**Hand-over note: mirror monitor for delivery vans**

I visited a fitter who equips delivery vans with reversing cameras. His drivers have no good place to look at the picture. He wants an interior rear-view mirror with a 7 inch colour screen in it: a normal mirror while driving, the camera picture when reversing. We expect 30,000 a year. It sells in the middle of the market, so cost matters, but it must not feel cheap.

**Fitting**
- Some vans have a bare windscreen, leaning 27 degrees from upright. There it must fit the trade's usual glued-on mirror button, and we supply one: 29 mm long, 18 mm at its wide lower end, 5 mm thick, tapering 2 degrees a side, with bevelled flanks.
- Other vans keep their old mirror, and ours goes on over it. Those are 60 to 72 mm tall and 8 to 10 mm deep at the edges, falling away behind.
- One product must serve both.

**Size and use**
- Head at most 280 x 125 mm, and 40 mm deep apart from its fixings; at most 700 g without what holds it to the windscreen.
- At least 210 mm of mirror width with the screen off.
- Aim at least 20 degrees each way, by one hand, without tools, with no more than 40 N at the head's edge.
- It must keep its aim under twice its own weight.
- People hang on mirrors: 100 N down on the middle of the upper edge must not break it. Anything opened by hand during fitting must take a 50 N pull the way it opens.
- Settings by hand and by remote control.

**Connections**
- 12 V through a 5.5 x 2.1 mm plug, at most 0.5 A.
- Two cameras, 75 ohm video; one lead needs an RCA plug, the other an RCA socket.

**Surroundings:** dry, dusty cab, -20 to 80 C behind glass.

**Our means:** moulding, press, machining and assembly shops, with regular suppliers of castings, forgings, extrusions, springs, glass, textiles, adhesives, electronics, plating and paint.

---

## What the van asks of it

Three cases size the structure.

- **Holding the aim.** I budget 635 g for the whole product, or 6.2 N. Even with all of that at its front face, 79 mm from the joint at the windscreen end, the moment is 0.49 N m, and 0.98 N m at twice the weight.
- **A hand on the upper edge.** 100 N makes the joints slip to their stops. The hand then hangs about 98 mm out from the windscreen-end ball.
- **A hand fitting it.** 50 N pulls on whatever opens to take the old mirror.

Sun is the fourth case: glass and plastic grow differently up to 80 C.

## Choices that shape the head

| Question | Chosen | Rejected, and why |
|---|---|---|
| Where the screen goes | Behind half-silvered glass | Beside the mirror: 280 mm less a 165 mm display leaves 115 mm of mirror, not 210 |
| Fixing to an old mirror | Two sprung sliding jaws under two fixed jaws | Rubber straps: simpler, but they take a set when kept stretched at 80 C |
| Aiming | Two sprung ball joints | One ball at the windscreen: turning 20 degrees moves the face 27 mm sideways (79 x sin 20). A ball clamped by a knob needs a second hand |
| Closing the housing | Eight catches | Screws: the glass runs to 1 mm from the bezel's inner wall, so a 5 mm boss fits only in the chin and the upper edge would gape |

## Mirror, picture and heat

The glass is 244 x 99.5 x 2 mm, and the bezel leaves 237 x 93 mm in view. An ink border leaves a window of 156 x 88 mm, 1 mm larger than the 154 x 86 mm picture on every side. A 1 mm foam gasket, squeezed by 35%, keeps dust out of the gap. Four foam pads behind the LCD keep up the pressure.

In a crash, bare glass could cut a head thrown against it, so a clear film 0.1 mm thick on its back holds the splinters. The chin's edge has the 2.5 mm radius that UN R46 asks for; 1 mm would fall 1.5 mm short and could cut too. The rounding leaves 1.8 mm of wall there.

At 80 C each end of the bezel slips about 0.6 mm on the glass (122 mm x 81e-6 x 60 K). Foam tape 0.5 mm thick takes this as 120% shear. At -20 C the bezel shrinks by 0.4 mm at each end, so its end ribs leave 0.5 mm of play.

## Room behind the glass

A bulge in the rear shell holds the 118 x 58 mm main board and reaches 27.5 mm behind the mirror's face. Five keys sit under the chin at 16 mm pitch, where fingers find them without covering the picture. The infrared receiver looks out through a 2 mm hole in the chin. A bought five-key remote control, 38 kHz with NEC code and a lithium cell made for 85 C, is to be packed with each monitor; it isn't in the model yet. Boards, keys and leads stay in the shell, so no wire runs to the bezel.

## A stem that slips but does not droop

A steel tube, 19.05 mm across and 46.5 mm long, is swaged over two 15 mm balls. One spring between two acetal cups serves both joints. It is compressed from 25 to 19 mm, at about 73 N/mm: 440 N. With friction of 0.12 on cup and tube, each ball holds at least 2 x 0.12 x 440 N x 7.5 mm = 0.8 N m against tilting. The sloping seats raise this to an estimated 1.3 N m, and a friction of 0.16 to 1.7 N m.

The tube's mouth stops each neck at 22 degrees. The foot takes up the windscreen's 27 degrees, so the stem leaves it level and both joints keep their range for aiming.

Under the hanging hand, the foot's stud carries 100 N x 111 mm plus 0.5 N m for the head, 11.6 N m in all, at its collar. On a 6.1 mm neck that is 520 MPa, so the studs are hardened to class 10.9, which yields above 900 MPa.

The stem plate is screwed through the shell into a tapped steel anchor, 40 x 52 x 3 mm, which spreads the load over the plastic. Two further screws keep the anchor in place when the stem is taken off.

## Clips for the old mirror

The fixed jaws hang on the old mirror's upper edge and carry the weight; the sliding jaws only clamp. Each has two long springs of 0.18 N/mm, stretched 31.6 mm when shut and 62.6 mm when open, so a jaw pulls with 12 to 23 N. The pads open from 54 to 85 mm, and a mirror up to 81 mm tall passes the rubber-lined hooks.

The old mirror rests on the two channel covers. They stand 2.5 mm proud, just above the heads of the anchor's screws.

## Materials and processes at 30,000 a year

| Pieces | Material | Process | What it asks of the shape |
|---|---|---|---|
| Bezel, rear shell, sliding jaws, covers, key strip | ABS | Injection moulding | Even walls, draft, cored bosses, side slides for catches and hooks |
| Ball cups | Acetal | Injection moulding | Two slides, so the skirt needs no draft |
| Jaw and hook pads | EPDM | Pressed and cured | No undercuts |
| Gasket, tape, LCD pads | Foam | Die cutting | Webs of 3 mm or more |
| Stem plate, foot | Zinc | Die casting, reaming, painting; the foot is also tapped | Draft, cored walls |
| Ball studs | 23MnB4 | Cold heading, neck turned, hardening | A collar to press on |
| Tube | S235 | Sawing, swaging, painting | Stock size, ductile steel |
| Anchor | DC01 | Blanking, tapping, zinc plating | Holes clear of the edges |
| Button | Stainless steel | Pressing and sintering | One pressing direction |
| Springs | Spring steel | Coiling | Not solid when fitted |
| Boards | FR4 | Etching, machine placing | Parts on one side |

Glass with its film, LCD, switches, receiver, remote control, screws and leads are bought. The leads come moulded into one grommet.

## Order of assembly

1. Load the tube with greased studs, cups and spring; swage it, try its torque, then paint.
2. Press stem plate and foot on to the studs, with a fork behind each collar.
3. Screw the anchor into the shell. Fit sliding jaws, springs, covers and pads.
4. Fit keys, receiver, leads and main board.
5. Latch the LCD's tail while the LCD lies below the chin, then fold the LCD in.
6. Tape the glass into the bezel, add the gasket and snap the housing shut.
7. Screw on the stem. In the van, glue the button, slide the foot down over it and tighten the set screw.

## Against the brief

| Target | Verdict |
|---|---|
| 7 inch picture | Met: 154 x 86 mm, all in view |
| Mirror 210 mm wide | Met: 237 mm |
| Head 280 x 125 x 40 mm | Met: 250 x 112 x 32 mm over the covers; the jaws reach 20 mm further |
| Head 700 g | To be weighed: estimated at 490 g, out of 635 g budgeted for the whole product |
| Aim 20 degrees | Met on the stem: 22 at the head's joint alone |
| Hold twice the weight | To be tested: 0.98 N m against an estimated 1.3; over an old mirror, that mirror's joint must be tried for hold and aim |
| Aim with 40 N | To be tested: 1.7 N m / 53 mm = 32 N at the nearest edge |
| 100 N on the upper edge | Studs pass by calculation; tube rim, foot, shell, button's glue, housing catches and the clips' grip to be tested |
| 50 N in fitting | Not fully shown: 50 N x 3 mm / 8.3 mm3 bends the jaw's stop with at most 18 MPa, against about 40 for ABS at 20 C; arm and cover, and all three at 80 C, to be worked out |
| Mirrors 60 to 72 mm tall, 8 to 10 mm deep | Met: 54 to 81 mm, with 11 mm of depth at the pad |
| Windscreen button and lean | Met: 29 x 18 x 5 mm, 2 degrees a side; the foot slopes 27 degrees |
| Hand and remote control | Missed as yet: the remote control must be added to the parts list, and keys and receiver set nothing until the board is matched to its processor; to be tested with the finished board |
| 12 V, 0.5 A | To be measured on the finished board: the budgeted 4 W / 12 V = 0.33 A |
| Two cameras | Missed as yet: RCA leads provided, but no picture until the board has 75 ohm inputs, switching for reverse and tracks matched to its processor |
| -20 to 80 C, dust | Play allows for the growth, and the gasket keeps dust off the picture; tape shear, creep of the plastics and the LCD at 80 C to be tested |
| Mid-market cost | Not costed: parts, labour and tooling to be priced, and a sample judged for feel |

Weak spots that stay open:

- At the stop, a neck bears on the tube's rim with up to 1.5 kN and may dent it; the contact stress must be worked out, and the rim thickened if it yields.
- Tugged outward when open, a sliding jaw takes only about 20 N: 20 N x 59 / 19.5 = 60 N then lifts its cover's lower end, close to breaking it. The cover must be thickened or screwed nearer that end.
- The studs are held by their knurl, not by a ground fit; their pull-out force is to be measured.
- The video processor's pin order must be settled with the chip we buy, and the main board's tracks laid out to suit; the model has only the plain board.
- A head thrown against the mirror in a crash could still be hurt, and nothing yet shows that it meets UN R46. Before release the regulation's impact test must be passed.
- Nothing seals against water.

design.py (build123d, millimetres) builds the pieces and their assembly, and ends with product, the parts list, where each made piece names the folder of its shop programs. Its other words: bodies: what moves as one, the first standing still; joins: how the copies of a body hold; joints: a tree, each at 0 in the pose drawn; holds_by: the pair that keeps a setting, or hand, or load; stops: copies that meet at the end of a range; followers: pushed along until they touch; springs: their two ends; cables: drawn only; order: each copy with the way it comes from, and how far; show: about six seconds of the product at work; stands: false if it is held, hung or bolted down; mounted: what a wall, door or bench holds; tube: a soft hose that may be pinched shut; limbs: a latch, tab or flap that bends as part of its piece; yearly: how many are made in a year; spec: the ratings, loads, sizes and flows of such a product. Part 1 of 2:

FILE: design.py
"""Rear-view mirror monitor, 7 inch, on a windscreen stem.

Pieces of the head are built with X along its length, Y up and Z toward the driver; the glass's face is Z = 0.
"""
from functools import cache
from math import asin, atan2, cos, degrees, radians, sin, sqrt, tan

from build123d import *


# Housing
HEAD_L, HEAD_H, RIM_Y = 250, 112, 6.5
LOW_R, END_R, TOP_R = 25, 215, 24
FRONT, SEAM, SEAM_STEP, BAND, STEP, BEVEL = 2.4, -5.5, 0.3, 1.8, -16, 32
RIM_W, RIM_R, RIM_CREST, LIP_EDGE = 6.2, 2.5, 3, 1.1
CHIN_L, CHIN_H, CHIN_R, CHIN_FRONT, CHIN_EDGE = 184, 30, 6, 1.2, 2.5
EYE_AT, EYE_D = (-85.5, 5.3), 2
WALL, RIB, DRAFT, SKIN_DRAFT = 2, 1.5, 0.6, 1.5
BACK, POD_L, POD_H, POD_DRAFT, POD_RAMP = -27.5, 142, 104, 8, 38  # bulge for the electronics
TONGUE_GAP, TONGUE_T, TONGUE_TOP = 0.15, 1.2, -2.8
CATCH_W, CATCH_H, CATCH_Z, BARB, BARB_LAND = 8, 1.8, -4.3, 0.7, 0.55
CATCH_SIDES = (WALL, -1, (-80, -32, 32, 80)), (HEAD_H - WALL, 1, (-87, -32, 32, 87))  # the bezel's inner wall, the way out and the catches along it
SPINE_X, RIB_X, RIB_YS = 21, 58, (34, 78)  # ribs that brace the walls and back the glass
VENT_W, VENT_L, VENT_PITCH, VENT_COUNT, VENT_YS = 1.8, 7, 5, 7, (21, 88)
FLOOR = BACK + WALL

# Glass and display
WINDOW_L, WINDOW_H, WINDOW_Y, WINDOW_MARGIN = 154, 86, 57.5, 1  # and the clear margin round it
TAPE, GLASS_T, GLASS_INSET = 0.5, 2.1, 3  # the glass with its film; the tape takes 0.6 of thermal slip at each end
PILOT_RIB_D, PILOT_XS, PILOT_LEANS, GLASS_PLAY, GLASS_END_PLAY = 2, (55, 96), (2, 13), 0.25, 0.5  # ribs that centre the glass
LCD_L, LCD_H, LCD_T, LCD_Y, LCD_PLAY = 165, 100, 3.5, 54.5, 0.1  # 7 inch TFT module
GASKET_T, LCD_PAD_T, LCD_PAD_W, SQUEEZE = 1, 3, 14, 0.35
LCD_PADS = [(x, y) for x in (-74, 74) for y in (24, 88)]
FLEX_W, FLEX_T, FLEX_R, FLEX_FOLDS = 25.5, 0.3, 1.5, (42, 20)  # 50 contacts at 0.5 mm
LCD_Z = -GLASS_T - GASKET_T * (1 - SQUEEZE)
LCD_BACK = LCD_Z - LCD_T

# Boards, keys and leads
BOARD_L, BOARD_H, BOARD_T, BOARD_Y, BOARD_Z = 118, 58, 1.6, 55, -16
BOARD_HOLES = [(x, y) for x in (-55, 55) for y in (-25, 25)]
BOSS_D, PILOT_D, SCREW_D, SCREW_CLEAR, SCREW_L, FLANGE_D = 5, 1.8, 2.2, 2.5, 8, 7
FLEX_SOCKET_Y, FLEX_MOUTH, FLEX_SLOT = -21, 4.6, 1.2
# JST PH and GH headers on the main board: x, y, turn, pins, pitch, reach to the mouth
HEADERS = {"Power": (53.5, 10, 90, 2, 2, 4.4), "Video": (55.5, -6, 90, 4, 1.25, 2.4), "Keys": (36, -25.5, 0, 2, 1.25, 2.4), "Eye": (-42, -25.5, 0, 3, 1.25, 2.4)}
KEY_XS = [16 * k for k in range(-2, 3)]  # five keys under the chin
KEY_Z, KEY_D, KEY_FACE, KEY_PLAY, KEY_TRAVEL = -12.6, 5, 0.1, 0.1, 0.25  # a key stands 0.9 proud and clicks after 0.35
STRIP_Y, STRIP_WALL, RAIL_H, HINGE_T, HINGE_W, HINGE_L = 4.2, 1.5, 2.5, 0.9, 2, 11
SWITCH_W, SWITCH_H, SWITCH_BODY_H, SWITCH_KNOB_D = 6, 4.3, 3.5, 3.5
RECEIVER_D, RECEIVER_L, CRADLE_D, CRADLE_SLOT = 3, 3.5, 5.6, 2
KEY_BOARD_L, KEY_BOARD_W, KEY_BOARD_Y, KEY_PADS_X, PAD_PITCH = 93, 8.4, 10, 39.5, 3.6
GUIDE_W, GUIDE_H, KEY_SCREWS = 3.4, 15, [(-32, 13.8), (32, 13.8)]  # slotted guides and clamp screws for the key board
GROMMET_AT, GROMMET_D, GROMMET_OUT, GROMMET_IN = (100, 55), 10, 5, 4  # beside the bulge, clear of a mirror in the clips
GROMMET_BORES = [(2 * cos(radians(a)), 2 * sin(radians(a))) for a in (-120, 0, 120)]
LEAD_D, CORE_D = 3, 1
KEY_BOARD_BACK, KEY_BOARD_FRONT = KEY_Z - KEY_BOARD_W / 2, KEY_Z + KEY_BOARD_W / 2

# Clips
JAW_XS, JAW_W, JAW_TOP, JAW_H, JAW_TIP = (-38, 38), 16, 104.5, 8, -49.5
PAD_L, PAD_W, PAD_T, PAD_SET_BACK, PAD_GROOVES, BEAD_L, BEAD_H = 17, 14, 1.8, 2.3, (6, 10, 14), 3, 0.4
GRIP_MIN, STROKE, SLIDE_PLAY, SLIDE_LIFT = 54, 31, 0.25, 0.2
CHANNEL_TOP, CHANNEL_FLOOR, STOP_Y, STOP_L, STOP_H = 95, -20, 16.5, 5, 3
SLIDER_W, SLIDER_FOOT, SLIDER_WALL, SLIDER_ARM_H, SLIDER_TIP = 19, 12, 1.5, 6, -46.5
HOOK_H, HOOK_RUN, HOOK_LAND, HOOK_CREST = 4.5, 2, 1.5, 0.8  # the sliding jaw's tip, under its rubber
LANE_XS, LANE_W, SLOT_Y, POST_D, POST_LOW, POST_HIGH = (-3.9, 3.9), 5.8, 52, 4, 16.5, 91.5
CLIP_WIRE, CLIP_SPRING_D, CLIP_COILS, CLIP_FREE = 0.6, 5.4, 65, 48  # two to a jaw, 12 to 23 N together
COVER_W, COVER_T, COVER_YS, COVER_SCREW_X, COVER_SCREW_Y = 35, 2.5, (44.5, 95.5), 14, 60
COVER_SCREWS = [(x + side * COVER_SCREW_X, COVER_SCREW_Y) for x in JAW_XS for side in (-1, 1)]
ARM_Y, SLIDER_FACE, BUMP = JAW_TOP - JAW_H - 2 * PAD_T - GRIP_MIN, BACK + SLIDE_LIFT, CHANNEL_FLOOR + WALL
CLIP_SPRING_L, CLIP_SPRING_Z = POST_HIGH - POST_LOW + POST_D + CLIP_WIRE, CHANNEL_FLOOR - SLIDE_LIFT - CLIP_SPRING_D / 2
CLIP_SPRING_XS, CLIP_SPRING_Y = [x + lane for x in JAW_XS for lane in LANE_XS], POST_LOW - (POST_D + CLIP_WIRE) / 2

# Stem
STEM_Y, FOOT_BALL, TUBE_D, TUBE_END_R, NECK_D, NECK_L, COLLAR_D, COLLAR_L = 53, -76.5, 19.05, 8, 6, 14, 7.5, 1.5
HEAD_BALL, TUBE_WALL, SWAGE_T, TILT = -43.5, 1.5, 2.2, 22
BALL_D, STUD_DEPTH, STUD_FIT = 15, 9, 0.1  # the fit is over the knurl's crests
CUP_PLAY, CUP_RIM, CUP_SEAT, CUP_SKIRT, CUP_BORE, CUP_FLAT = 0.15, 2, 7, 7, 8.6, 0.1
JOINT_WIRE, JOINT_SPRING_D, JOINT_COILS, JOINT_FREE = 2.5, 13.6, 4, 25  # 440 N: a joint slips at 1.3 to 1.7 N m
PLATE_W, PLATE_H, PLATE_T, SPIGOT_D = 39, 29, 3, 11
ANCHOR_W, ANCHOR_H, ANCHOR_T, ANCHOR_RIB_YS = 40, 52, 3.04, (-22, 0, 22)
PLATE_SCREWS = [(x, y) for x in (-15, 15) for y in (-10, 10)]
ANCHOR_SCREWS = [(0, -20.5), (0, 20.5)]  # keep the anchor when the stem is taken off
M3, M3_CLEAR, STEM_SCREW_L, ANCHOR_SCREW_L = 3, 3.4, 10, 6
WASHER_D, WASHER_BORE, WASHER_T = 7, 3.2, 0.5  # DIN 137 wave washer
BALL_SPAN, STUD_L, PLATE_SEAT = HEAD_BALL - FOOT_BALL, NECK_L + STUD_DEPTH, BACK - HEAD_BALL - NECK_L
JOINT_SPRING_L = BALL_SPAN - 2 * CUP_SEAT

# Foot and button: X across, Y up the windscreen, Z away from it
SLOPE, FOOT_L, FOOT_W, FOOT_TOP_W, FOOT_R, FOOT_EDGE = 27, 43, 24, 21, 7, 1.2
FOOT_TOE, FOOT_BROW, PEAK_Y, PEAK_Z, PEAK_W, GROOVE_W = 8.5, 11, 25.5, 20.5, 10, 7.8
NOTCH_W, NOTCH_H, NOTCH_R, RELIEF_Y, RELIEF_H = 7, 5, 2.5, (4.5, 14), 0.8
STUD_SEAT, SET_Y, SET_MOUTH_D = (29, 16.5), 17, 6.5
HOLLOW_W, FOOT_WALL, FOOT_ROOF, STUD_BOSS_W, SET_D, SET_L, SET_MOUTH_Z = 14, 2.5, 5, 9.4, 5, 8, 13.5
BUTTON_L, BUTTON_W, BUTTON_T, BUTTON_Y = 29, 18, 5, 5  # the usual windscreen mirror button
BUTTON_BEVEL, BUTTON_TAPER, BUTTON_PROUD = 1.8, 2, 0.5
STUD_PLANE = Plane((0, *STUD_SEAT), x_dir=(1, 0, 0), z_dir=(0, sin(radians(SLOPE)), cos(radians(SLOPE))))

# Connectors: RCA, with a 3.2 pin and an 8.3 barrel; DC socket 5.5 x 2.1
RCA_PIN_D, RCA_PIN_L, RCA_BARREL_D, RCA_BARREL_L, RCA_CORE_D, RCA_SHELL_D, RCA_SHELL_L = 3.2, 9, 8.3, 8.5, 6.4, 9.3, 4.5
GRIP_D, PLUG_L, SOCKET_L, SHOULDER_D, GRIP_RIBS, RIB_PITCH, OVAL_L, OVAL_W = 11.5, 32, 31, 9, 12, 1.1, 10, 3.5
BOOT_L, PLUG_BOOT_DS, SOCKET_BOOT_DS, BOOT_SLOTS, SLOT_PITCH = 15, (8, 7), (7.5, 6), 5, 2.6
PLUG_AT, PLUG_TURN, PLUG_ROLL, SOCKET_AT, SOCKET_TURN, SOCKET_ROLL = (-95, -60), -10.5, 5, (-69.5, -65), 7.5, 35
POWER_AT, POWER_TURN, POWER_L, DC_D, DC_PIN_D, DC_DEPTH = (-58, 25), 0, 22, 5.6, 2, 9.5


def level(z, toward=1):
    """A sketch plane at z that faces up or down; x is reversed in the second case."""
    return Plane((0, 0, z), x_dir=(toward, 0, 0), z_dir=(0, 0, toward))


def block(x, y, w, h, z0, z1, r=0, draft=DRAFT):
    """A w x h block at z0 that narrows toward z1."""
    way = 1 if z1 > z0 else -1
    with BuildPart() as part:
        with BuildSketch(level(z0, way)), Locations((way * x, y)):
            RectangleRounded(w, h, r) if r else Rectangle(w, h)
        extrude(amount=abs(z1 - z0), taper=draft)
    return part.part


def post(x, y, d, z0, z1, draft=DRAFT):
    """A round post of diameter d at z0 that narrows toward z1."""
    h, plane = abs(z1 - z0), Plane((x, y, z0), z_dir=(0, 0, z1 - z0))
    return Solid.make_cone(d / 2, d / 2 - h * tan(radians(draft)), h, plane) if draft else Solid.make_cylinder(d / 2, h, plane)


def prism(plane, points, width):
    """A polygon on a plane, extruded equally to both sides."""
    with BuildPart() as part:
        with BuildSketch(plane):
            Polygon(*points, align=None)
        extrude(amount=width / 2, both=True)
    return part.part


def turned(*points):
    """A polygon of (radius, z), revolved about Z."""
    with BuildPart() as part:
        with BuildSketch(Plane.XZ):
            Polygon(*points, align=None)
        revolve(axis=Axis.Z)
    return part.part


def outline(inset):
    """The mirror's outline: straight above and below, three tangent arcs at each end."""
    low, end = Vector(HEAD_L / 2 - LOW_R, RIM_Y + LOW_R), Vector(HEAD_L / 2 - END_R, RIM_Y + LOW_R)
    lean = degrees(asin((HEAD_H - TOP_R - low.Y) / (END_R - TOP_R)))
    top = end + Vector(END_R - TOP_R, 0).rotate(Axis.Z, lean)
    with BuildSketch() as sketch:
        with BuildLine():
            CenterArc(low, LOW_R - inset, -90, 90)
            CenterArc(end, END_R - inset, 0, lean)
            CenterArc(top, TOP_R - inset, lean, 90 - lean)
            mirror(about=Plane.YZ)
            Line((-low.X, RIM_Y + inset), (low.X, RIM_Y + inset))
            Line((-top.X, HEAD_H - inset), (top.X, HEAD_H - inset))
        make_face()
    return sketch.face() if sketch.face().normal_at().Z > 0 else -sketch.face()


def slab(inset, z0, z1, draft=DRAFT):
    """The outline at z0, narrowing toward z1."""
    with BuildPart() as part:
        with BuildSketch(level(z0, 1 if z1 > z0 else -1)):
            add(outline(inset))
        extrude(amount=abs(z1 - z0), taper=draft)
    return part.part


def chin(inset, z0, z1, draft=DRAFT):
    """The chin's outline at z0, narrowing toward z1; its upper part lies inside the mirror's."""
    return block(0, CHIN_H / 2, CHIN_L - 2 * inset, CHIN_H - 2 * inset, z0, z1, CHIN_R - inset, draft)


@cache
def bezel_room():
    return slab(WALL, SEAM, TAPE, SKIN_DRAFT) + chin(WALL, SEAM, CHIN_FRONT - WALL, SKIN_DRAFT)


def on_ends(lean, inset):
    """A place on each end of the outline, so many degrees up its long arc."""
    return [Pos(side * (HEAD_L / 2 - END_R), RIM_Y + LOW_R) * Rot(Z=90 - side * (90 - lean)) * Pos(END_R - inset, 0) for side in (-1, 1)]


def make_bezel():
    side, end = (GLASS_INSET - play - PILOT_RIB_D / 2 for play in (GLASS_PLAY, GLASS_END_PLAY))
    pilots = [Pos(way * x, y) for x, y in zip(PILOT_XS, (HEAD_H - side, RIM_Y + side)) for way in (-1, 1)]
    pilots += [place for lean in PILOT_LEANS for place in on_ends(lean, end)]
    with BuildPart() as bezel:
        add(slab(0, SEAM, FRONT, SKIN_DRAFT))
        fillet(bezel.faces().sort_by(Axis.Z)[-1].edges(), RIM_R)
        jowl = chin(0, SEAM, CHIN_FRONT, SKIN_DRAFT)
        add(jowl.fillet(CHIN_EDGE, jowl.faces().sort_by(Axis.Z)[-1].edges()))
        add(bezel_room(), mode=Mode.SUBTRACT)
        for z, inset in ((TAPE, RIM_W), (LIP_EDGE, RIM_W), (FRONT, RIM_CREST)):  # bevelled opening
            with BuildSketch(Plane.XY.offset(z)):
                add(outline(inset))
        loft(ruled=True, mode=Mode.SUBTRACT)
        add(post(*EYE_AT, EYE_D, FRONT, SEAM, 0), mode=Mode.SUBTRACT)
        add([place * post(0, 0, PILOT_RIB_D, TAPE, 0.2 - GLASS_T, SKIN_DRAFT) for place in pilots])
        with Locations(*[(x, y, CATCH_Z + CATCH_H / 2) for y, _, xs in CATCH_SIDES for x in xs]):  # windows for the catches
            Box(CATCH_W + 1.4, 3 * WALL, CATCH_H, mode=Mode.SUBTRACT)
    return bezel.part


@cache
def shell_body(wall):
    """The shell's outside, or with a wall its inside."""
    with BuildPart() as pod:
        add(block(0, POD_H / 2, CHIN_L - 2 * wall, POD_H - 2 * wall, SEAM, BACK + wall, CHIN_R - wall, POD_DRAFT))
        with BuildSketch(Plane.XZ):  # ramps at both ends
            end, run = POD_L / 2 - wall * tan(radians(POD_RAMP / 2)), -(BACK + wall) / tan(radians(POD_RAMP))
            Polygon((-end, BACK + wall), (end, BACK + wall), (end + run, 0), (-end - run, 0), align=None)
        extrude(amount=HEAD_H, both=True, mode=Mode.INTERSECT)
        fillet([e for e in pod.edges() if e.bounding_box().max.Z < SEAM - 4], 2.5 - wall)
    with BuildPart() as body:
        crease = SEAM - BAND + wall * tan(radians(BEVEL / 2))
        add(slab(wall + SEAM_STEP, SEAM, crease, SKIN_DRAFT))
        extrude(body.faces().sort_by(Axis.Z)[0], amount=crease - STEP - wall, taper=BEVEL)
        fillet([e for e in body.edges() if e.bounding_box().size.Z < 0.1 and e.center().Z < SEAM - 1], 3 - wall)
        add(pod.part)
        grow = 2 * (STEP - JAW_TIP) * tan(radians(DRAFT)) - 2 * wall
        for x in JAW_XS:  # a hollow fixed jaw, and under it the sliding jaw's channel
            add(block(x, JAW_TOP - JAW_H / 2, JAW_W + grow, JAW_H + grow, STEP + WALL + 0.5, JAW_TIP + wall, 0.6))
            width, top = SLIDER_W + 2 * (SLIDE_PLAY + wall) + 0.2, CHANNEL_TOP + 0.1 + wall
            add(block(x, top - HEAD_H / 2, width, HEAD_H, BACK - 1, CHANNEL_FLOOR + wall), mode=Mode.SUBTRACT)
    return body.part


def rib(x, y0, y1, top):
    """An upright rib on the shell's floor."""
    return block(x, (y0 + y1) / 2, RIB, y1 - y0, FLOOR, top)


def shell_ribs():
    """Bosses, posts and ribs inside the shell."""
    pad_seat, eye_seat = LCD_BACK - LCD_PAD_T * (1 - SQUEEZE), CHIN_FRONT - WALL - RECEIVER_L
    lcd_end, lcd_low, lcd_high = LCD_L / 2 + LCD_PLAY, LCD_Y - LCD_H / 2 - LCD_PLAY, LCD_Y + LCD_H / 2 + LCD_PLAY
    with BuildPart() as ribs:
        add([post(x, BOARD_Y + y, BOSS_D, FLOOR, BOARD_Z) for x, y in BOARD_HOLES])
        add([post(x, BOARD_Y + y, PILOT_D, BOARD_Z, FLOOR) for x, y in BOARD_HOLES], mode=Mode.SUBTRACT)
        add([post(x, y, BOSS_D, FLOOR, BUMP + 0.6) for x, y in COVER_SCREWS])
        add([post(x, y, BOSS_D, BUMP, KEY_BOARD_FRONT) for x, y in KEY_SCREWS])
        add([post(x, y, PILOT_D, KEY_BOARD_FRONT, BUMP) for x, y in KEY_SCREWS], mode=Mode.SUBTRACT)
        add([post(x, y, LCD_PAD_W - 1, FLOOR, pad_seat) for x, y in LCD_PADS])
        add([post(x, y, LCD_PAD_W - 1 - 2 * RIB, pad_seat, FLOOR) for x, y in LCD_PADS], mode=Mode.SUBTRACT)
        for side in (-1, 1):
            # from the LCD's edges out to the walls: they locate it, and back the glass
            add([block(side * (lcd_end + HEAD_L / 2) / 2, y, HEAD_L / 2 - lcd_end, RIB, FLOOR, TONGUE_TOP) for y in RIB_YS])
            add([rib(side * RIB_X, 0, lcd_low, LCD_Z - 0.5), *[rib(side * x, lcd_high, HEAD_H, TONGUE_TOP) for x in (SPINE_X, RIB_X)]])
            # a spine beside the anchor, tied to the channel, and gussets behind the upper wall
            add(rib(side * SPINE_X, 0, HEAD_H, BOARD_Z - 1))
            add([block(side * (SPINE_X + 4), STEM_Y + y, 8, RIB, FLOOR, BUMP - 0.5) for y in ANCHOR_RIB_YS])
            add([rib(side * x, BOARD_Y + BOARD_H / 2 + 1, HEAD_H, LCD_BACK - 0.8) for x in (SPINE_X, RIB_X)])
            # a guide and a backing rib for the key board, and a ledge for the key strip
            add(block(side * (KEY_BOARD_L / 2 - 0.1), GUIDE_H / 2, GUIDE_W, GUIDE_H, BUMP, KEY_BOARD_FRONT - 0.6))
            add(block(side * SPINE_X, KEY_BOARD_Y / 2, 2 * RIB, KEY_BOARD_Y + 2, 0, BUMP), mode=Mode.SUBTRACT)
            add(rib(side * SPINE_X, KEY_BOARD_Y + 1, BOARD_Y - BOARD_H / 2 - 1, KEY_BOARD_FRONT - 0.6))
            add(block(side * (KEY_BOARD_L / 2 - 2.5), STRIP_Y / 2, GUIDE_W, STRIP_Y, BUMP, KEY_BOARD_FRONT))
        add(block(0, KEY_BOARD_Y + BOARD_T / 2, KEY_BOARD_L + 0.6, BOARD_T + 0.2, KEY_BOARD_FRONT, KEY_BOARD_BACK - 0.5), mode=Mode.SUBTRACT)
        # the infrared receiver's cradle, slotted for its wires
        add(post(*EYE_AT, CRADLE_D, STEP, CHIN_FRONT - WALL - 0.6))
        add([post(*EYE_AT, RECEIVER_D + 0.2, eye_seat + RECEIVER_L, eye_seat), block(EYE_AT[0], EYE_AT[1] + 1.6, CRADLE_SLOT, CRADLE_D, 0, STEP)], mode=Mode.SUBTRACT)
        add(shell_body(WALL) + slab(WALL + 0.5, SEAM, 0) + chin(WALL + 0.5, SEAM, 0), mode=Mode.INTERSECT)
    return ribs.part


def shell_tongue():
    """Locates the bezel, backs the gasket and carries the catches."""
    outer, inner = WALL + TONGUE_GAP, WALL + TONGUE_GAP + TONGUE_T
    with BuildPart() as tongue:
        add([shell_body(WALL), slab(outer, SEAM, TONGUE_TOP, SKIN_DRAFT), chin(outer, SEAM, TONGUE_TOP, SKIN_DRAFT)])
        add([slab(inner, TONGUE_TOP, JAW_TIP), chin(inner, TONGUE_TOP, JAW_TIP)], mode=Mode.SUBTRACT)
        for y, way, xs in CATCH_SIDES:  # a barb's holding face slopes, to take up the mouldings' scatter
            root, tip = y - way * (TONGUE_GAP + 0.1), y + way * BARB
            barb = [(root, CATCH_Z - 0.05), (tip, CATCH_Z + 0.15), (tip, CATCH_Z + BARB_LAND), (root, TONGUE_TOP)]
            add([prism(Plane.YZ.offset(x), barb, CATCH_W) for x in xs])
    return tongue.part

def spring_post(x, y, root, tip, way):
    """A post for a spring's eye, tied to the wall behind it by a web that ends under the wire."""
    web = CLIP_SPRING_Z + (CLIP_WIRE if root > tip else -CLIP_WIRE)
    return post(x, y, POST_D, root, tip) + block(x, y + way * POST_D / 2, WALL, POST_D, root, web)

def make_rear_shell():
    with BuildPart() as shell:
        add(shell_body(0))
        add(shell_body(WALL), mode=Mode.SUBTRACT)
        add([shell_ribs(), shell_tongue()])
        add([spring_post(x, POST_HIGH, CHANNEL_FLOOR, BACK + 0.1, 1) for x in CLIP_SPRING_XS])
        add([block(x, STOP_Y, WALL, STOP_L, CHANNEL_FLOOR, CHANNEL_FLOOR - STOP_H) for x in JAW_XS])  # the jaws' stops
        add([post(x, y, PILOT_D, BACK, BACK + SCREW_L + 0.8) for x, y in COVER_SCREWS], mode=Mode.SUBTRACT)
        add([Rot(X=-90) * post(x, -KEY_Z, KEY_D + 0.8, 0, STRIP_Y, 0) for x in KEY_XS], mode=Mode.SUBTRACT)
        add(post(*GROMMET_AT, GROMMET_D, STEP, STEP + WALL, 0), mode=Mode.SUBTRACT)
        with BuildSketch(Plane.XY.offset(BACK)):  # holes for stem and air
            with Locations((0, STEM_Y)):
                Circle(SPIGOT_D / 2 + 0.4)
                with Locations(*PLATE_SCREWS, *ANCHOR_SCREWS):
                    Circle(M3_CLEAR / 2)
            with Locations(*[(0, y) for y in VENT_YS]), GridLocations(VENT_PITCH, 0, VENT_COUNT, 1):
                SlotOverall(VENT_L, VENT_W, rotation=90)
        extrude(amount=WALL, mode=Mode.SUBTRACT)
    return shell.part


def make_glass():
    with BuildPart() as glass:
        with BuildSketch():
            add(outline(GLASS_INSET))
        extrude(amount=-GLASS_T)
    return glass.part


def make_glass_tape():
    """Between the glass and the bezel's lip."""
    with BuildPart() as tape:
        with BuildSketch():
            add(outline(GLASS_INSET))
            add(outline(RIM_W - 0.1), mode=Mode.SUBTRACT)
        extrude(amount=TAPE)
    return tape.part


def make_gasket():
    """Backs the whole glass and frames the display's window."""
    with BuildPart() as gasket:
        with BuildSketch():
            add(outline(GLASS_INSET))
            with Locations((0, WINDOW_Y)):
                RectangleRounded(WINDOW_L + 2 * WINDOW_MARGIN, WINDOW_H + 2 * WINDOW_MARGIN, 0.5, mode=Mode.SUBTRACT)
        extrude(amount=GASKET_T)
    return gasket.part


def make_lcd():
    return block(0, LCD_Y, LCD_L, LCD_H, LCD_Z, LCD_BACK, 1, 0)


def make_flex_tail():
    """Long enough to be latched while the LCD lies beside the shell; it then folds up behind the LCD."""
    # Its last 3 mm, which the socket grips, are left off
    mouth, slot = BOARD_Y + FLEX_SOCKET_Y - FLEX_MOUTH, BOARD_Z + BOARD_T + FLEX_SLOT
    (high, low), first = FLEX_FOLDS, LCD_BACK - FLEX_T / 2
    middle = (first + slot) / 2
    with BuildPart() as tail:
        with BuildSketch(Plane.YZ):
            with BuildLine():
                FilletPolyline((LCD_Y - LCD_H / 2, first), (high, first), (high, middle), (low, middle), (low, slot), (mouth, slot), radius=FLEX_R)
            trace(line_width=FLEX_T)
        extrude(amount=FLEX_W / 2, both=True)
    return tail.part


def make_lcd_pad():
    with BuildPart() as pad:
        with BuildSketch():
            RectangleRounded(LCD_PAD_W, LCD_PAD_W, 1)
        extrude(amount=LCD_PAD_T)
    return pad.part


def make_main_board():
    with BuildPart() as board:
        with BuildSketch():
            Rectangle(BOARD_L, BOARD_H)
            with Locations(*BOARD_HOLES):
                Circle(SCREW_CLEAR / 2, mode=Mode.SUBTRACT)
        extrude(amount=BOARD_T)
    return board.part


def make_key_board():
    with BuildPart() as board:
        with BuildSketch():
            Rectangle(KEY_BOARD_L, KEY_BOARD_W)
        extrude(amount=BOARD_T)
    return board.part


def make_key_strip():
    """A rail with five keys on hinges; Z points up, from the hinges' underside, and Y to the back."""
    edge, back = KEY_BOARD_W / 2, KEY_Z - BUMP
    rail, roots = back - STRIP_WALL / 2, [x - HINGE_L - STRIP_WALL / 2 for x in KEY_XS]
    height, nub = KEY_BOARD_Y - STRIP_Y, KEY_BOARD_Y - SWITCH_H - KEY_PLAY - STRIP_Y
    with BuildPart() as strip:
        add(block(0, rail, -2 * roots[0], STRIP_WALL, 0, RAIL_H))
        for x in (roots[0], -roots[0]):  # end walls, with toes that the key board's edge clamps against the shell
            add(block(x, (back - edge) / 2, STRIP_WALL, back + edge, 0, height))
            add(block(x, (back + edge - 0.1) / 2, STRIP_WALL - 0.2, back - edge - 0.1, height, height + BOARD_T))
        for x, left, right in zip(roots[1:], KEY_XS, KEY_XS[1:]):  # a hinge's root, and a post that bears on the board
            add([block(x, (rail - HINGE_W) / 2, STRIP_WALL, rail + HINGE_W, 0, RAIL_H - 0.2), block((left + right) / 2, rail - 0.6, STRIP_WALL, 2.8, 0, height)])
        for x in KEY_XS:  # hinge and cored cap
            add(block(x - HINGE_L / 2 - 0.2, 0, HINGE_L + 0.4, HINGE_W, 0, HINGE_T, draft=0))
            add([post(x, 0, KEY_D, 0, nub, 0), post(x, 0, KEY_D, 0, KEY_FACE - STRIP_Y, 1)])
            add(post(x, 0, KEY_D - 2.6, nub, KEY_FACE - STRIP_Y + 1.4, 1), mode=Mode.SUBTRACT)
    return strip.part


def make_switch_body():
    with BuildPart() as body:
        add(block(0, 0, SWITCH_W, SWITCH_W, 0, SWITCH_BODY_H, draft=0))
        add([block(0, y, 9, 0.7, 0, 0.3, draft=0) for y in (-2.25, 2.25)])
        add(post(0, 0, SWITCH_KNOB_D + 0.2, SWITCH_BODY_H - 1.3, SWITCH_BODY_H, 0), mode=Mode.SUBTRACT)
    return body.part


def make_switch_button():
    return post(0, 0, SWITCH_KNOB_D, SWITCH_BODY_H - 0.8, SWITCH_H, 0)


def make_receiver():
    return post(0, 0, RECEIVER_D, 0, -RECEIVER_L, 0)


def slider_room():
    """A lane for each spring, slotted above so that its eye can be reached; the arm's cores, and the way for the stop."""
    top, plate, foot = CHANNEL_FLOOR - SLIDE_LIFT, SLIDER_FACE + SLIDER_WALL, SLIDER_FOOT + SLIDER_WALL
    stop = STOP_Y + STOP_L / 2 + STROKE
    with BuildPart() as room:
        for x in LANE_XS:
            add([block(x, (y + HEAD_H) / 2, LANE_W, HEAD_H - y, top, z) for y, z in ((foot, plate), (SLOT_Y, SLIDER_FACE))])
            add(block(x, ARM_Y - SLIDER_ARM_H / 2, LANE_W - 1, SLIDER_ARM_H - 2 * SLIDER_WALL, plate, SLIDER_TIP + SLIDER_WALL, 0.5))
        add(block(0, (foot + stop) / 2, LANE_W, stop - foot, top, top - STOP_H))
    return room.part


def make_sliding_jaw():
    """A fork that runs in the channel, and an arm with a hooked tip."""
    hook, top = SLIDER_TIP + HOOK_LAND, CHANNEL_FLOOR - SLIDE_LIFT
    with BuildPart() as jaw:
        add(block(0, ARM_Y + (HOOK_H - SLIDER_ARM_H) / 2, JAW_W, SLIDER_ARM_H + HOOK_H, SLIDER_FACE, SLIDER_TIP, 0.6))
        with BuildSketch(Plane.YZ):  # the pad's seat
            Polygon((ARM_Y, SLIDER_FACE), (ARM_Y, hook + HOOK_RUN), (ARM_Y + HOOK_H, hook), (ARM_Y + HOOK_H, SLIDER_FACE), align=None)
        extrude(amount=JAW_W, both=True, mode=Mode.SUBTRACT)
        add(block(0, (SLIDER_FOOT + CHANNEL_TOP) / 2, SLIDER_W + 0.1, CHANNEL_TOP - SLIDER_FOOT + 0.1, SLIDER_FACE, top))
        add(slider_room(), mode=Mode.SUBTRACT)
        add([spring_post(x, POST_LOW, SLIDER_FACE + SLIDER_WALL, top - 0.1, -1) for x in LANE_XS])
        add([post(x, POST_LOW, POST_D / 2 - 0.2, SLIDER_FACE, top - SLIDER_WALL) for x in LANE_XS], mode=Mode.SUBTRACT)  # cored against sinks
    return jaw.part


def make_cover():
    low, high = COVER_YS
    with BuildPart() as cover:
        with BuildSketch(), Locations((0, (low + high) / 2)):
            RectangleRounded(COVER_W, high - low, 3)
        extrude(amount=COVER_T, taper=3)
        with Locations(*[(side * COVER_SCREW_X, COVER_SCREW_Y, COVER_T) for side in (-1, 1)]):
            CounterSinkHole(SCREW_CLEAR / 2, SCREW_D, counter_sink_angle=90)
    return cover.part


def make_jaw_pad():
    """Stuck on at Z = 0; Y runs from the bead at its tip to the root."""
    with BuildPart() as pad:
        with BuildSketch(Plane.YZ) as side:
            Rectangle(PAD_L, PAD_T, align=Align.MIN)
            Rectangle(BEAD_L, PAD_T + BEAD_H, align=Align.MIN)
            tip, back = side.vertices().group_by(Axis.Y)[-1].sort_by(Axis.X)
            fillet(tip, 1.5)
            fillet(side.vertices().sort_by_distance(back)[0], 0.3)
            with Locations(*[(y, PAD_T + 0.9) for y in PAD_GROOVES]):
                Circle(1.3, mode=Mode.SUBTRACT)
        extrude(amount=PAD_W / 2, both=True)
    return pad.part


def make_hook_pad():
    """Lines the sliding jaw and its hook."""
    crest, length = HOOK_H + HOOK_CREST, SLIDER_FACE - SLIDER_TIP - HOOK_LAND - 0.5
    with BuildPart() as pad:
        with BuildSketch(Plane.YZ) as side:
            Polygon((HOOK_RUN, 0), (length, 0), (length, PAD_T), (HOOK_RUN + PAD_T, PAD_T), (PAD_T, crest), (0, crest), (0, HOOK_H), align=None)
            fillet([v for v in side.vertices() if v.Y == crest or v.X == HOOK_RUN + PAD_T], 0.5)
            with Locations(*[(y, PAD_T + 0.9) for y in PAD_GROOVES]):
                Circle(1.3, mode=Mode.SUBTRACT)
        extrude(amount=PAD_W / 2, both=True)
    return pad.part


def make_spring(outer, wire, length):
    return turned((outer / 2 - wire, 0), (outer / 2, 0), (outer / 2, length), (outer / 2 - wire, length))


def make_clip_spring():
    """Each end has an eye, which goes round a post."""
    eye = (CLIP_SPRING_D - CLIP_WIRE) / 2
    with BuildPart() as spring:
        add(Pos(Z=2 * eye - CLIP_WIRE / 2) * make_spring(CLIP_SPRING_D, CLIP_WIRE, CLIP_SPRING_L - 4 * eye + CLIP_WIRE))
        with BuildSketch(Plane.XZ):
            with Locations((0, CLIP_SPRING_L / 2)):
                SlotOverall(CLIP_SPRING_L, CLIP_SPRING_D, rotation=90)
                SlotOverall(CLIP_SPRING_L - CLIP_WIRE, CLIP_SPRING_D - 2 * CLIP_WIRE, rotation=90, mode=Mode.SUBTRACT)
        extrude(amount=CLIP_WIRE / 2, both=True)
    return spring.part


def make_joint_spring():
    return make_spring(JOINT_SPRING_D, JOINT_WIRE, JOINT_SPRING_L)


def make_anchor():
    with BuildPart() as anchor:
        with BuildSketch():
            RectangleRounded(ANCHOR_W, ANCHOR_H, 3)
            Circle(SPIGOT_D / 2 + 0.25, mode=Mode.SUBTRACT)
            with Locations(*PLATE_SCREWS, *ANCHOR_SCREWS):
                Circle(M3 / 2, mode=Mode.SUBTRACT)
        extrude(amount=ANCHOR_T)
    return anchor.part


def make_stem_plate():
    """Lies on the shell at Z = 0; its spigot reaches through shell and anchor."""
    with BuildPart() as plate:
        add(block(0, 0, PLATE_W, PLATE_H, 0, PLATE_T, 5, 2))
        fillet(plate.faces().sort_by(Axis.Z)[-1].edges(), 0.8)
        add(post(0, 0, SPIGOT_D, 0, PLATE_SEAT - STUD_DEPTH, 2))
        fillet([e for e in plate.edges().filter_by(GeomType.CIRCLE) if abs(e.center().Z) < 0.01 and e.radius > 5.2], 0.4)
        Hole(NECK_D / 2)
        add(post(0, 0, COLLAR_D + 0.5, PLATE_T, PLATE_SEAT, 5), mode=Mode.SUBTRACT)  # seat for the stud's collar
        add([post(x, y, M3_CLEAR + 0.2, PLATE_T, 0, 2) for x, y in PLATE_SCREWS], mode=Mode.SUBTRACT)
    return plate.part


def make_ball_stud():
    """The ball's centre is the origin; the knurled tail points to -Z. The press bears on the collar, which also sets the depth."""
    with BuildPart() as stud:
        Sphere(BALL_D / 2)
        split(bisect_by=Plane.XY.offset(BALL_D / 2 - 0.5), keep=Keep.BOTTOM)
        Cylinder((NECK_D + STUD_FIT) / 2, STUD_L, align=(Align.CENTER, Align.CENTER, Align.MAX))
        chamfer(stud.faces().sort_by(Axis.Z)[0].edges(), 0.4)
        add(post(0, 0, COLLAR_D, -NECK_L, COLLAR_L - NECK_L, 0))
    return stud.part


def make_ball_cup():
    """The ball's centre is the origin; the spring bears at Z = CUP_SEAT, inside a straight skirt that keeps the cup from rocking."""
    r, pocket, top = TUBE_D / 2 - TUBE_WALL - CUP_PLAY, JOINT_SPRING_D / 2 + 0.15, CUP_SEAT + CUP_SKIRT
    with BuildPart() as cup:
        add(turned((CUP_BORE / 2 - 0.1, CUP_RIM), (r, CUP_RIM), (r, top), (pocket + 0.1, top), (pocket, CUP_SEAT), (CUP_BORE / 2, CUP_SEAT)))
        Sphere(BALL_D / 2, mode=Mode.SUBTRACT)
        Box(2 * (r - CUP_FLAT), TUBE_D, 2 * top, mode=Mode.INTERSECT)  # flats keep the gate and the mould's seams off the tube
    return cup.part


def make_tube():
    """Along Z, swaged over balls at +-BALL_SPAN / 2; the mouth stops the neck at TILT."""
    ball, centre, outer, bore = BALL_D / 2, BALL_SPAN / 2, TUBE_D / 2, TUBE_D / 2 - TUBE_WALL
    mouth = TILT + degrees(asin((NECK_D + STUD_FIT) / BALL_D))
    on_ball = lambda angle, r=ball: (r * sin(radians(angle)), centre + r * cos(radians(angle)))
    rim = on_ball(mouth, ball + SWAGE_T)
    shoulder = rim[1] - sqrt(TUBE_END_R**2 - (rim[0] - outer + TUBE_END_R) ** 2)
    with BuildPart() as tube:
        with BuildSketch(Plane.XZ):
            with BuildLine():
                Polyline(on_ball(70), (bore, centre), (bore, 0), (outer, 0), (outer, shoulder))
                TangentArc((outer, shoulder), rim, tangent=(0, 1))
                Line(rim, on_ball(mouth))
                ThreePointArc(on_ball(mouth), on_ball(60), on_ball(70))
            make_face()
            mirror(about=Plane.XZ)
        revolve(axis=Axis.Z)
    return tube.part


def dovetail(length, play=0, height=BUTTON_T):
    """The button's tapering body with bevelled rails, run on downward to that length; play widens all but the bevels."""
    top, tip, slope = BUTTON_T - BUTTON_PROUD, BUTTON_Y + BUTTON_L, tan(radians(BUTTON_TAPER))
    half, land = BUTTON_W / 2 - BUTTON_L * slope, top - 0.8
    with BuildPart() as part:
        with BuildSketch(Plane.XY.offset(-BUTTON_PROUD)) as plan:
            heel = half + length * slope + play
            Polygon((heel, tip - length), (half + play, tip), (-half - play, tip), (-heel, tip - length), align=None)
            fillet(plan.vertices(), 1 if play else 3)
        extrude(amount=height)
        rail = [(-BUTTON_BEVEL, -1), (-BUTTON_BEVEL, 0), (BUTTON_BEVEL, 2 * land), (BUTTON_BEVEL, -1)]
        bevel = Pos(half, tip) * Rot(Z=BUTTON_TAPER) * prism(Plane.XZ, rail, 3 * length)
        add([bevel, bevel.mirror(Plane.YZ)], mode=Mode.SUBTRACT)
    return part.part


def make_button():
    with BuildPart() as button:
        add(dovetail(BUTTON_L))
    return button.part


@cache
def foot_hollow():
    """Cored from the windscreen's side, round the bosses of set screw and stud."""
    seat, fall = STUD_PLANE.offset(-FOOT_ROOF).origin, tan(radians(SLOPE))
    with BuildPart() as stud_boss:
        add(block(0, STUD_SEAT[0] - 4.5, STUD_BOSS_W, 13, PEAK_Z - 4, BUTTON_T + 0.6, 4, 2))
        split(bisect_by=STUD_PLANE.offset(-STUD_DEPTH))
    with BuildPart() as hollow:
        with BuildSketch(Plane.XY.offset(-1)) as plan:
            with Locations((0, FOOT_WALL)):
                Trapezoid(HOLLOW_W, FOOT_L - 2 * FOOT_WALL, 90 - BUTTON_TAPER, align=(Align.CENTER, Align.MIN))
            fillet(plan.vertices(), 1.2)
        extrude(amount=PEAK_Z, taper=2)
        with BuildSketch(Plane.YZ):
            roof = (seat.Y + (seat.Z - 7) / fall, 7), (SET_Y + 6, seat.Z + (seat.Y - SET_Y - 6) * fall), (SET_Y - 4, 11), (0, FOOT_TOE - 2.8)
            Polygon((0, -1), (FOOT_L, -1), (FOOT_L, 7), *roof, align=None)
        extrude(amount=FOOT_W, both=True, mode=Mode.INTERSECT)
        add([post(0, SET_Y, SET_D + 4, PEAK_Z - 6, BUTTON_T + 0.2, 2), block(0, SET_Y, FOOT_W, 2.8, PEAK_Z - 6, BUTTON_T + 0.4, draft=2), stud_boss.part], mode=Mode.SUBTRACT)
    return hollow.part


def foot_pocket(length):
    """The dovetail that slides over the button; its ceiling rises toward the mouth."""
    tip, low = BUTTON_Y + BUTTON_L, BUTTON_T - BUTTON_PROUD + 0.2
    return dovetail(length, 0.3, BUTTON_T + 2) & prism(Plane.YZ, [(tip - length, -1), (tip + 1, -1), (tip + 1, low), (tip - length, low + length * tan(radians(1.2)))], FOOT_W)


def foot_notch():
    notch = block(0, FOOT_L, NOTCH_W, 10, 0, NOTCH_H, draft=3)
    return notch.fillet(NOTCH_R, notch.edges().filter_by(Axis.Y).group_by(Axis.Z)[-1])


def make_foot():
    with BuildPart() as foot:
        with BuildSketch() as plan:
            Polygon((-FOOT_W / 2, 0), (FOOT_W / 2, 0), (FOOT_TOP_W / 2, FOOT_L), (-FOOT_TOP_W / 2, FOOT_L), align=None)
            fillet(plan.vertices().group_by(Axis.Y)[-1], FOOT_R)
            fillet(plan.vertices().group_by(Axis.Y)[0], 2)
        extrude(amount=PEAK_Z + 1, taper=2)
        with BuildSketch(Plane.YZ):  # the wedge
            Polygon((-1, -1), (FOOT_L + 1, -1), (FOOT_L + 1, FOOT_BROW), (PEAK_Y, PEAK_Z), (-1, FOOT_TOE - 0.5), align=None)
        extrude(amount=FOOT_W, both=True, mode=Mode.INTERSECT)
        with BuildSketch(Plane.XZ):  # its leaning cheeks
            with Locations((0, FOOT_TOE - 2)):
                Trapezoid(FOOT_W + 1, PEAK_Z, degrees(atan2(2 * (PEAK_Z - FOOT_TOE + 2), FOOT_W + 1 - PEAK_W)), align=(Align.CENTER, Align.MIN))
            Rectangle(FOOT_W + 1, 2 * (FOOT_TOE - 2))
        extrude(amount=2 * FOOT_L, both=True, mode=Mode.INTERSECT)
        fillet([e for e in foot.edges() if e.bounding_box().min.Z > 5], FOOT_EDGE)
        with BuildSketch(Plane(STUD_PLANE.origin, x_dir=(1, 0, 0), z_dir=-STUD_PLANE.y_dir)):  # groove down the front
            Polygon((-GROOVE_W / 2, 0), (GROOVE_W / 2, 0), (FOOT_TOP_W / 2, 4), (-FOOT_TOP_W / 2, 4), align=None)
        extrude(amount=FOOT_L, both=True, mode=Mode.SUBTRACT)
        add([foot_pocket(FOOT_L), foot_hollow(), foot_notch()], mode=Mode.SUBTRACT)
        with BuildSketch(Plane.YZ):  # relief in both rails
            Polygon((RELIEF_Y[0], 0), (RELIEF_Y[1], 0), (RELIEF_Y[1] - 0.3, RELIEF_H), (RELIEF_Y[0] + 1.5, RELIEF_H), align=None)
        extrude(amount=FOOT_W, both=True, mode=Mode.SUBTRACT)
        add(STUD_PLANE * post(0, 0, NECK_D, 0, -STUD_DEPTH - 1, 0), mode=Mode.SUBTRACT)
        add([post(0, SET_Y, SET_D, 0, SET_MOUTH_Z, 0), post(0, SET_Y, SET_MOUTH_D, PEAK_Z, SET_MOUTH_Z, 2)], mode=Mode.SUBTRACT)
    return foot.part

def screw_blank(d, length, head_d, head_h):
    """A domed head on Z = 0; the shank points to -Z."""
    return turned((0, -length), (d / 4, -length), (d / 2, -length + d / 4), (d / 2, 0), (head_d / 2, 0), (head_d / 2, head_h / 3), (head_d / 3, head_h), (0, head_h))


def make_board_screw(head=1.8, flange=0):
    with BuildPart() as screw:
        add(screw_blank(SCREW_D, SCREW_L, 4.2, head))
        if flange:
            add(post(0, 0, flange, 0, 0.5, 0))
        add([block(0, 0, w, h, head, 0.6, draft=0) for w, h in ((SCREW_D, 0.6), (0.6, SCREW_D))], mode=Mode.SUBTRACT)
    return screw.part


def make_socket_screw(length):
    with BuildPart() as screw:
        add(screw_blank(M3, length, 5.7, 1.65))
        with BuildSketch(Plane.XY.offset(0.6)):
            RegularPolygon(1, 6, major_radius=False)
        extrude(amount=M3, mode=Mode.SUBTRACT)
    return screw.part


def make_washer():
    return post(0, 0, WASHER_D, 0, WASHER_T, 0) - post(0, 0, WASHER_BORE, 0, WASHER_T, 0)


def make_cover_screw():
    with BuildPart() as screw:
        r = SCREW_D / 2
        add(turned((0, -SCREW_L), (r / 2, -SCREW_L), (r, -SCREW_L + 1), (r, -r), (2 * r, 0), (0, 0)))
        add([block(0, 0, w, h, 0, -0.8, draft=0) for w, h in ((SCREW_D, 0.5), (0.5, SCREW_D))], mode=Mode.SUBTRACT)
    return screw.part


def make_set_screw():
    with BuildPart() as screw:
        add(turned((0, -SET_L), (SET_D / 2 - 0.6, -SET_L), (SET_D / 2, -SET_L + 0.6), (SET_D / 2, 0), (0, 0)))
        with BuildSketch():
            RegularPolygon(1.25, 6, major_radius=False)
        extrude(amount=-3, mode=Mode.SUBTRACT)
    return screw.part


def make_grommet():
    """Moulded on the three leads; the wall lies between Z = 0 and WALL."""
    r = GROMMET_D / 2
    with BuildPart() as grommet:
        add(turned((0, -GROMMET_OUT), (r - 0.5, -GROMMET_OUT), (r, -1.5), (r + 1.5, -1.5), (r + 1.5, 0), (r, 0), (r, WALL), (r + 1, WALL), (r - 0.5, GROMMET_IN), (0, GROMMET_IN)))
        with Locations(*GROMMET_BORES):
            Hole(LEAD_D / 2)
    return grommet.part


def make_grip(length, shoulder=SHOULDER_D, boot=SOCKET_BOOT_DS):
    """A connector's overmould, from its face at Z = 0 back to the slotted boot."""
    r, (root, end) = GRIP_D / 2, boot
    with BuildPart() as grip:
        with BuildSketch(Plane.XZ) as profile:
            Polygon((0, 0), (r, 0), (r, 0.6 * length), (shoulder / 2, length - 1), (root / 2, length), (end / 2, length + BOOT_L), (0, length + BOOT_L), align=None)
            fillet([v for v in profile.vertices() if v.X > 1 and v.Y in (0, length - 1, length + BOOT_L)], 0.8)
            fillet([v for v in profile.vertices() if abs(v.Y - 0.6 * length) < 0.01], 25)
        revolve(axis=Axis.Z)
        with Locations(*[(side * 4, 0, length + 1 + SLOT_PITCH * k) for k in range(BOOT_SLOTS) for side in (-1, 1)]):
            Box(5.6, GRIP_D, 0.6, mode=Mode.SUBTRACT)
    return grip.part


def make_plug_grip():
    r = GRIP_D / 2
    with BuildPart() as grip:
        add(make_grip(PLUG_L, PLUG_BOOT_DS[0] + 0.4, PLUG_BOOT_DS))
        with Locations(*[(side * r, 0, 6 + RIB_PITCH * k) for k in range(GRIP_RIBS) for side in (-1, 1)]):  # ribs for finger and thumb
            Box(0.7, GRIP_D, 0.5, mode=Mode.SUBTRACT)
        with BuildSketch(Plane.XZ.offset(r - 0.4)), Locations((0, 7 + OVAL_L / 2)):  # oval field on top
            SlotOverall(OVAL_L, OVAL_W, rotation=90)
        extrude(amount=1, mode=Mode.SUBTRACT)
    return grip.part


def make_plug_contacts():
    pin, tip = RCA_PIN_D / 2, -RCA_SHELL_L - RCA_PIN_L
    with BuildPart() as contacts:
        add(turned((0, 0), (RCA_SHELL_D / 2, 0), (RCA_SHELL_D / 2, -RCA_SHELL_L), (RCA_BARREL_D / 2, -RCA_SHELL_L), (RCA_BARREL_D / 2, -0.3), (pin, -0.3), (pin, tip), (0, tip)))
        fillet(contacts.faces().sort_by(Axis.Z)[0].edges(), pin - 0.3)
    return contacts.part


def make_plug_insulator():
    return turned((RCA_PIN_D / 2, -0.3), (RCA_BARREL_D / 2, -0.3), (RCA_BARREL_D / 2, -1.5), (RCA_PIN_D / 2, -1.5))


def make_socket_barrel():
    r, core = RCA_BARREL_D / 2, RCA_CORE_D / 2
    return turned((core, 0), (r, 0), (r, 0.4 - RCA_BARREL_L), (r - 0.4, -RCA_BARREL_L), (core, -RCA_BARREL_L))


def make_socket_insulator():
    return post(0, 0, RCA_CORE_D, 0, 0.2 - RCA_BARREL_L, 0) - post(0, 0, RCA_PIN_D, 0, -RCA_BARREL_L, 0)


def make_power_socket():
    return make_grip(POWER_L) - turned((DC_PIN_D / 2, 0), (DC_D / 2, 0), (DC_D / 2, DC_DEPTH), (DC_PIN_D / 2, DC_DEPTH))


# Places
HEAD = Plane.YZ.location
SEAT = Vector(FOOT_BALL - NECK_L, 0, STEM_Y)
FOOT = Plane(SEAT, x_dir=(0, 1, 0), z_dir=(cos(radians(SLOPE)), 0, -sin(radians(SLOPE)))).location * Pos(0, -STUD_SEAT[0], -STUD_SEAT[1])
BOARD = HEAD * Pos(0, BOARD_Y, BOARD_Z)
KEY_BOARD = HEAD * Pos(0, KEY_BOARD_Y + BOARD_T, KEY_Z) * Rot(X=90)
SWITCHES = [KEY_BOARD * Pos(x, 0, BOARD_T) for x in KEY_XS]
STRIP = HEAD * Pos(0, STRIP_Y, KEY_Z) * Rot(X=-90)
RECEIVER = HEAD * Pos(*EYE_AT, CHIN_FRONT - WALL)
GROMMET = HEAD * Pos(*GROMMET_AT, STEP)
PLUG, SOCKET, POWER = (Pos(*at, GRIP_D / 2) * Rot(Z=turn) * Rot(X=-90) * Rot(Z=roll)
                       for at, turn, roll in ((PLUG_AT, PLUG_TURN, PLUG_ROLL), (SOCKET_AT, SOCKET_TURN, SOCKET_ROLL), (POWER_AT, POWER_TURN, 0)))


def behind(x, y, z):
    """A place in the head that faces the windscreen."""
    return HEAD * Pos(x, y, z) * Rot(Y=180)


def on_stem(x, way=1):
    return Pos(x, 0, STEM_Y) * Rot(Y=90 * way)


def xyz(place, *point):
    return list((place * Pos(*point)).position)


def cable(d, colour, *through):
    return {"d": d, "finish": colour + " rubber", "through": [list(point) for point in through]}


def to_header(name, pin):
    """The last points of a wire, whose crimped plug sits in a header of the main board; the plug is left off."""
    x, y, turn, pins, pitch, mouth = HEADERS[name]
    header = BOARD * Pos(x, y, BOARD_T) * Rot(Z=turn)
    return [("head", xyz(header, (pin - (pins + 1) / 2) * pitch, -mouth - out, 2), list(header.y_axis.direction)) for out in (5, 0)]


def lead(k, connector, length, header, pin):
    """A lead from its connector through the grommet, and its two cores from there to the main board."""
    tail = "foot", xyz(connector, 0, 0, length + BOOT_L), list(connector.z_axis.direction)
    on_floor = [("foot", [-83 + 5 * k, 28 - 8 * k, 5.5], [0, 1, 0])] if connector is not POWER else []
    rising = "foot", [-66 + 6 * k, 90, 28], [0.3, 0.4, 1]
    outside, inside = (("head", xyz(GROMMET, *GROMMET_BORES[k], z), [1, 0, 0]) for z in (-GROMMET_OUT, GROMMET_IN))
    # A video lead is coaxial: the black core is its screen's tail
    cores = [cable(CORE_D, colour, inside, *to_header(header, pin + n)) for n, colour in enumerate(("red", "black"))]
    return [cable(LEAD_D, "black", tail, *on_floor, rising, outside, inside), *cores]


CABLES = [
    *lead(0, PLUG, PLUG_L, "Video", 1), *lead(1, SOCKET, SOCKET_L, "Video", 3), *lead(2, POWER, POWER_L, "Power", 1),
    *[cable(CORE_D, colour, ("head", xyz(KEY_BOARD, KEY_PADS_X, (1.5 - pin) * PAD_PITCH, 0), [0, 0, 1]), *to_header("Keys", pin))
      for pin, colour in enumerate(("white", "black"), 1)],
    *[cable(CORE_D, colour, ("head", xyz(RECEIVER, 0, 2 - pin, -RECEIVER_L), [-1, 0, 0]), ("head", xyz(RECEIVER, 0, 8 - pin, -RECEIVER_L - 3), [0, 0.3, 1]),
            ("head", xyz(HEAD, -RIB_X, 16 - pin, BOARD_Z + 4), [0, 1, 0]), *to_header("Eye", pin))
      for pin, colour in enumerate(("white", "black", "red"), 1)],
]


def copies(name, count):
    return [f"{name}-{k + 1}" for k in range(count)]


def made(folder, material, finish, **more):
    return {"folder": folder, "material": material, "finish": finish, **more}


def bought(name, material, finish, grams, **more):
    return {"bought": name, "material": material, "finish": finish, "grams": grams, **more}


BLACK, YELLOW = "#1b1b20 plastic", "#f5dc0a plastic"
LCD, SWITCH = "7 inch TFT LCD module 800 x 480, LED backlight 1.7 W, with long 50-way flex tail", "tactile switch 6 x 6 x 4.3, surface mount, 2.6 N"
PLUG_LEAD, SOCKET_LEAD = "video lead with moulded RCA plug, JST GH crimps", "video lead with moulded RCA socket, JST GH crimps"
FRONT_WAY, BACK_WAY = {"from": [1, 0, 0], "travel": 50}, {"from": [-1, 0, 0], "travel": 50}
KEYS, CLIPS = range(1, len(KEY_XS) + 1), (1, 2)
KEY_SWING = degrees((KEY_PLAY + KEY_TRAVEL) / (HINGE_L + 1.6))  # the switch bottoms there
BALL_RANGE = {"tilt": [-TILT, TILT], "lean": [-TILT, TILT], "turn": [-180, 180]}

product = {
    "name": "Rear-view mirror monitor, 7 inch",
    "yearly": 30000,
    "pieces": {
        "Bezel": made("bezel", "ABS", BLACK),
        "Rear shell": made("rear_shell", "ABS", BLACK),
        "Gasket": made("gasket", "foam", "#5ea8dc foam"),
        "LCD pad": made("lcd_pad", "foam", "black foam"),  # a firm grade (120 kPa): on their ring seats the four balance the gasket's 20 N
        "Glass tape": made("glass_tape", "foam", "black foam"),  # double-sided acrylic foam tape
        "Main board": made("main_board", "FR4", "green plastic"),
        "Key board": made("key_board", "FR4", "green plastic"),
        "Key strip": made("key_strip", "ABS", BLACK),
        "Sliding jaw": made("sliding_jaw", "ABS", BLACK),
        "Cover": made("cover", "ABS", BLACK),
        "Jaw pad": made("jaw_pad", "rubber EPDM", "black rubber"),
        "Hook pad": made("hook_pad", "rubber EPDM", "black rubber"),
        "Clip spring": made("clip_spring", "spring steel", "steel"),
        "Anchor": made("anchor", "steel DC01", "zinc steel"),
        "Stem plate": made("stem_plate", "zinc", "black paint"),
        "Ball stud": made("ball_stud", "bolt steel 23MnB4", "blackened steel"),
        "Ball cup": made("ball_cup", "acetal (POM)", "white plastic"),
        "Joint spring": made("joint_spring", "spring steel", "steel"),
        "Tube": made("tube", "mild steel S235", "black paint", set=True),
        "Foot": made("foot", "zinc", "black paint"),
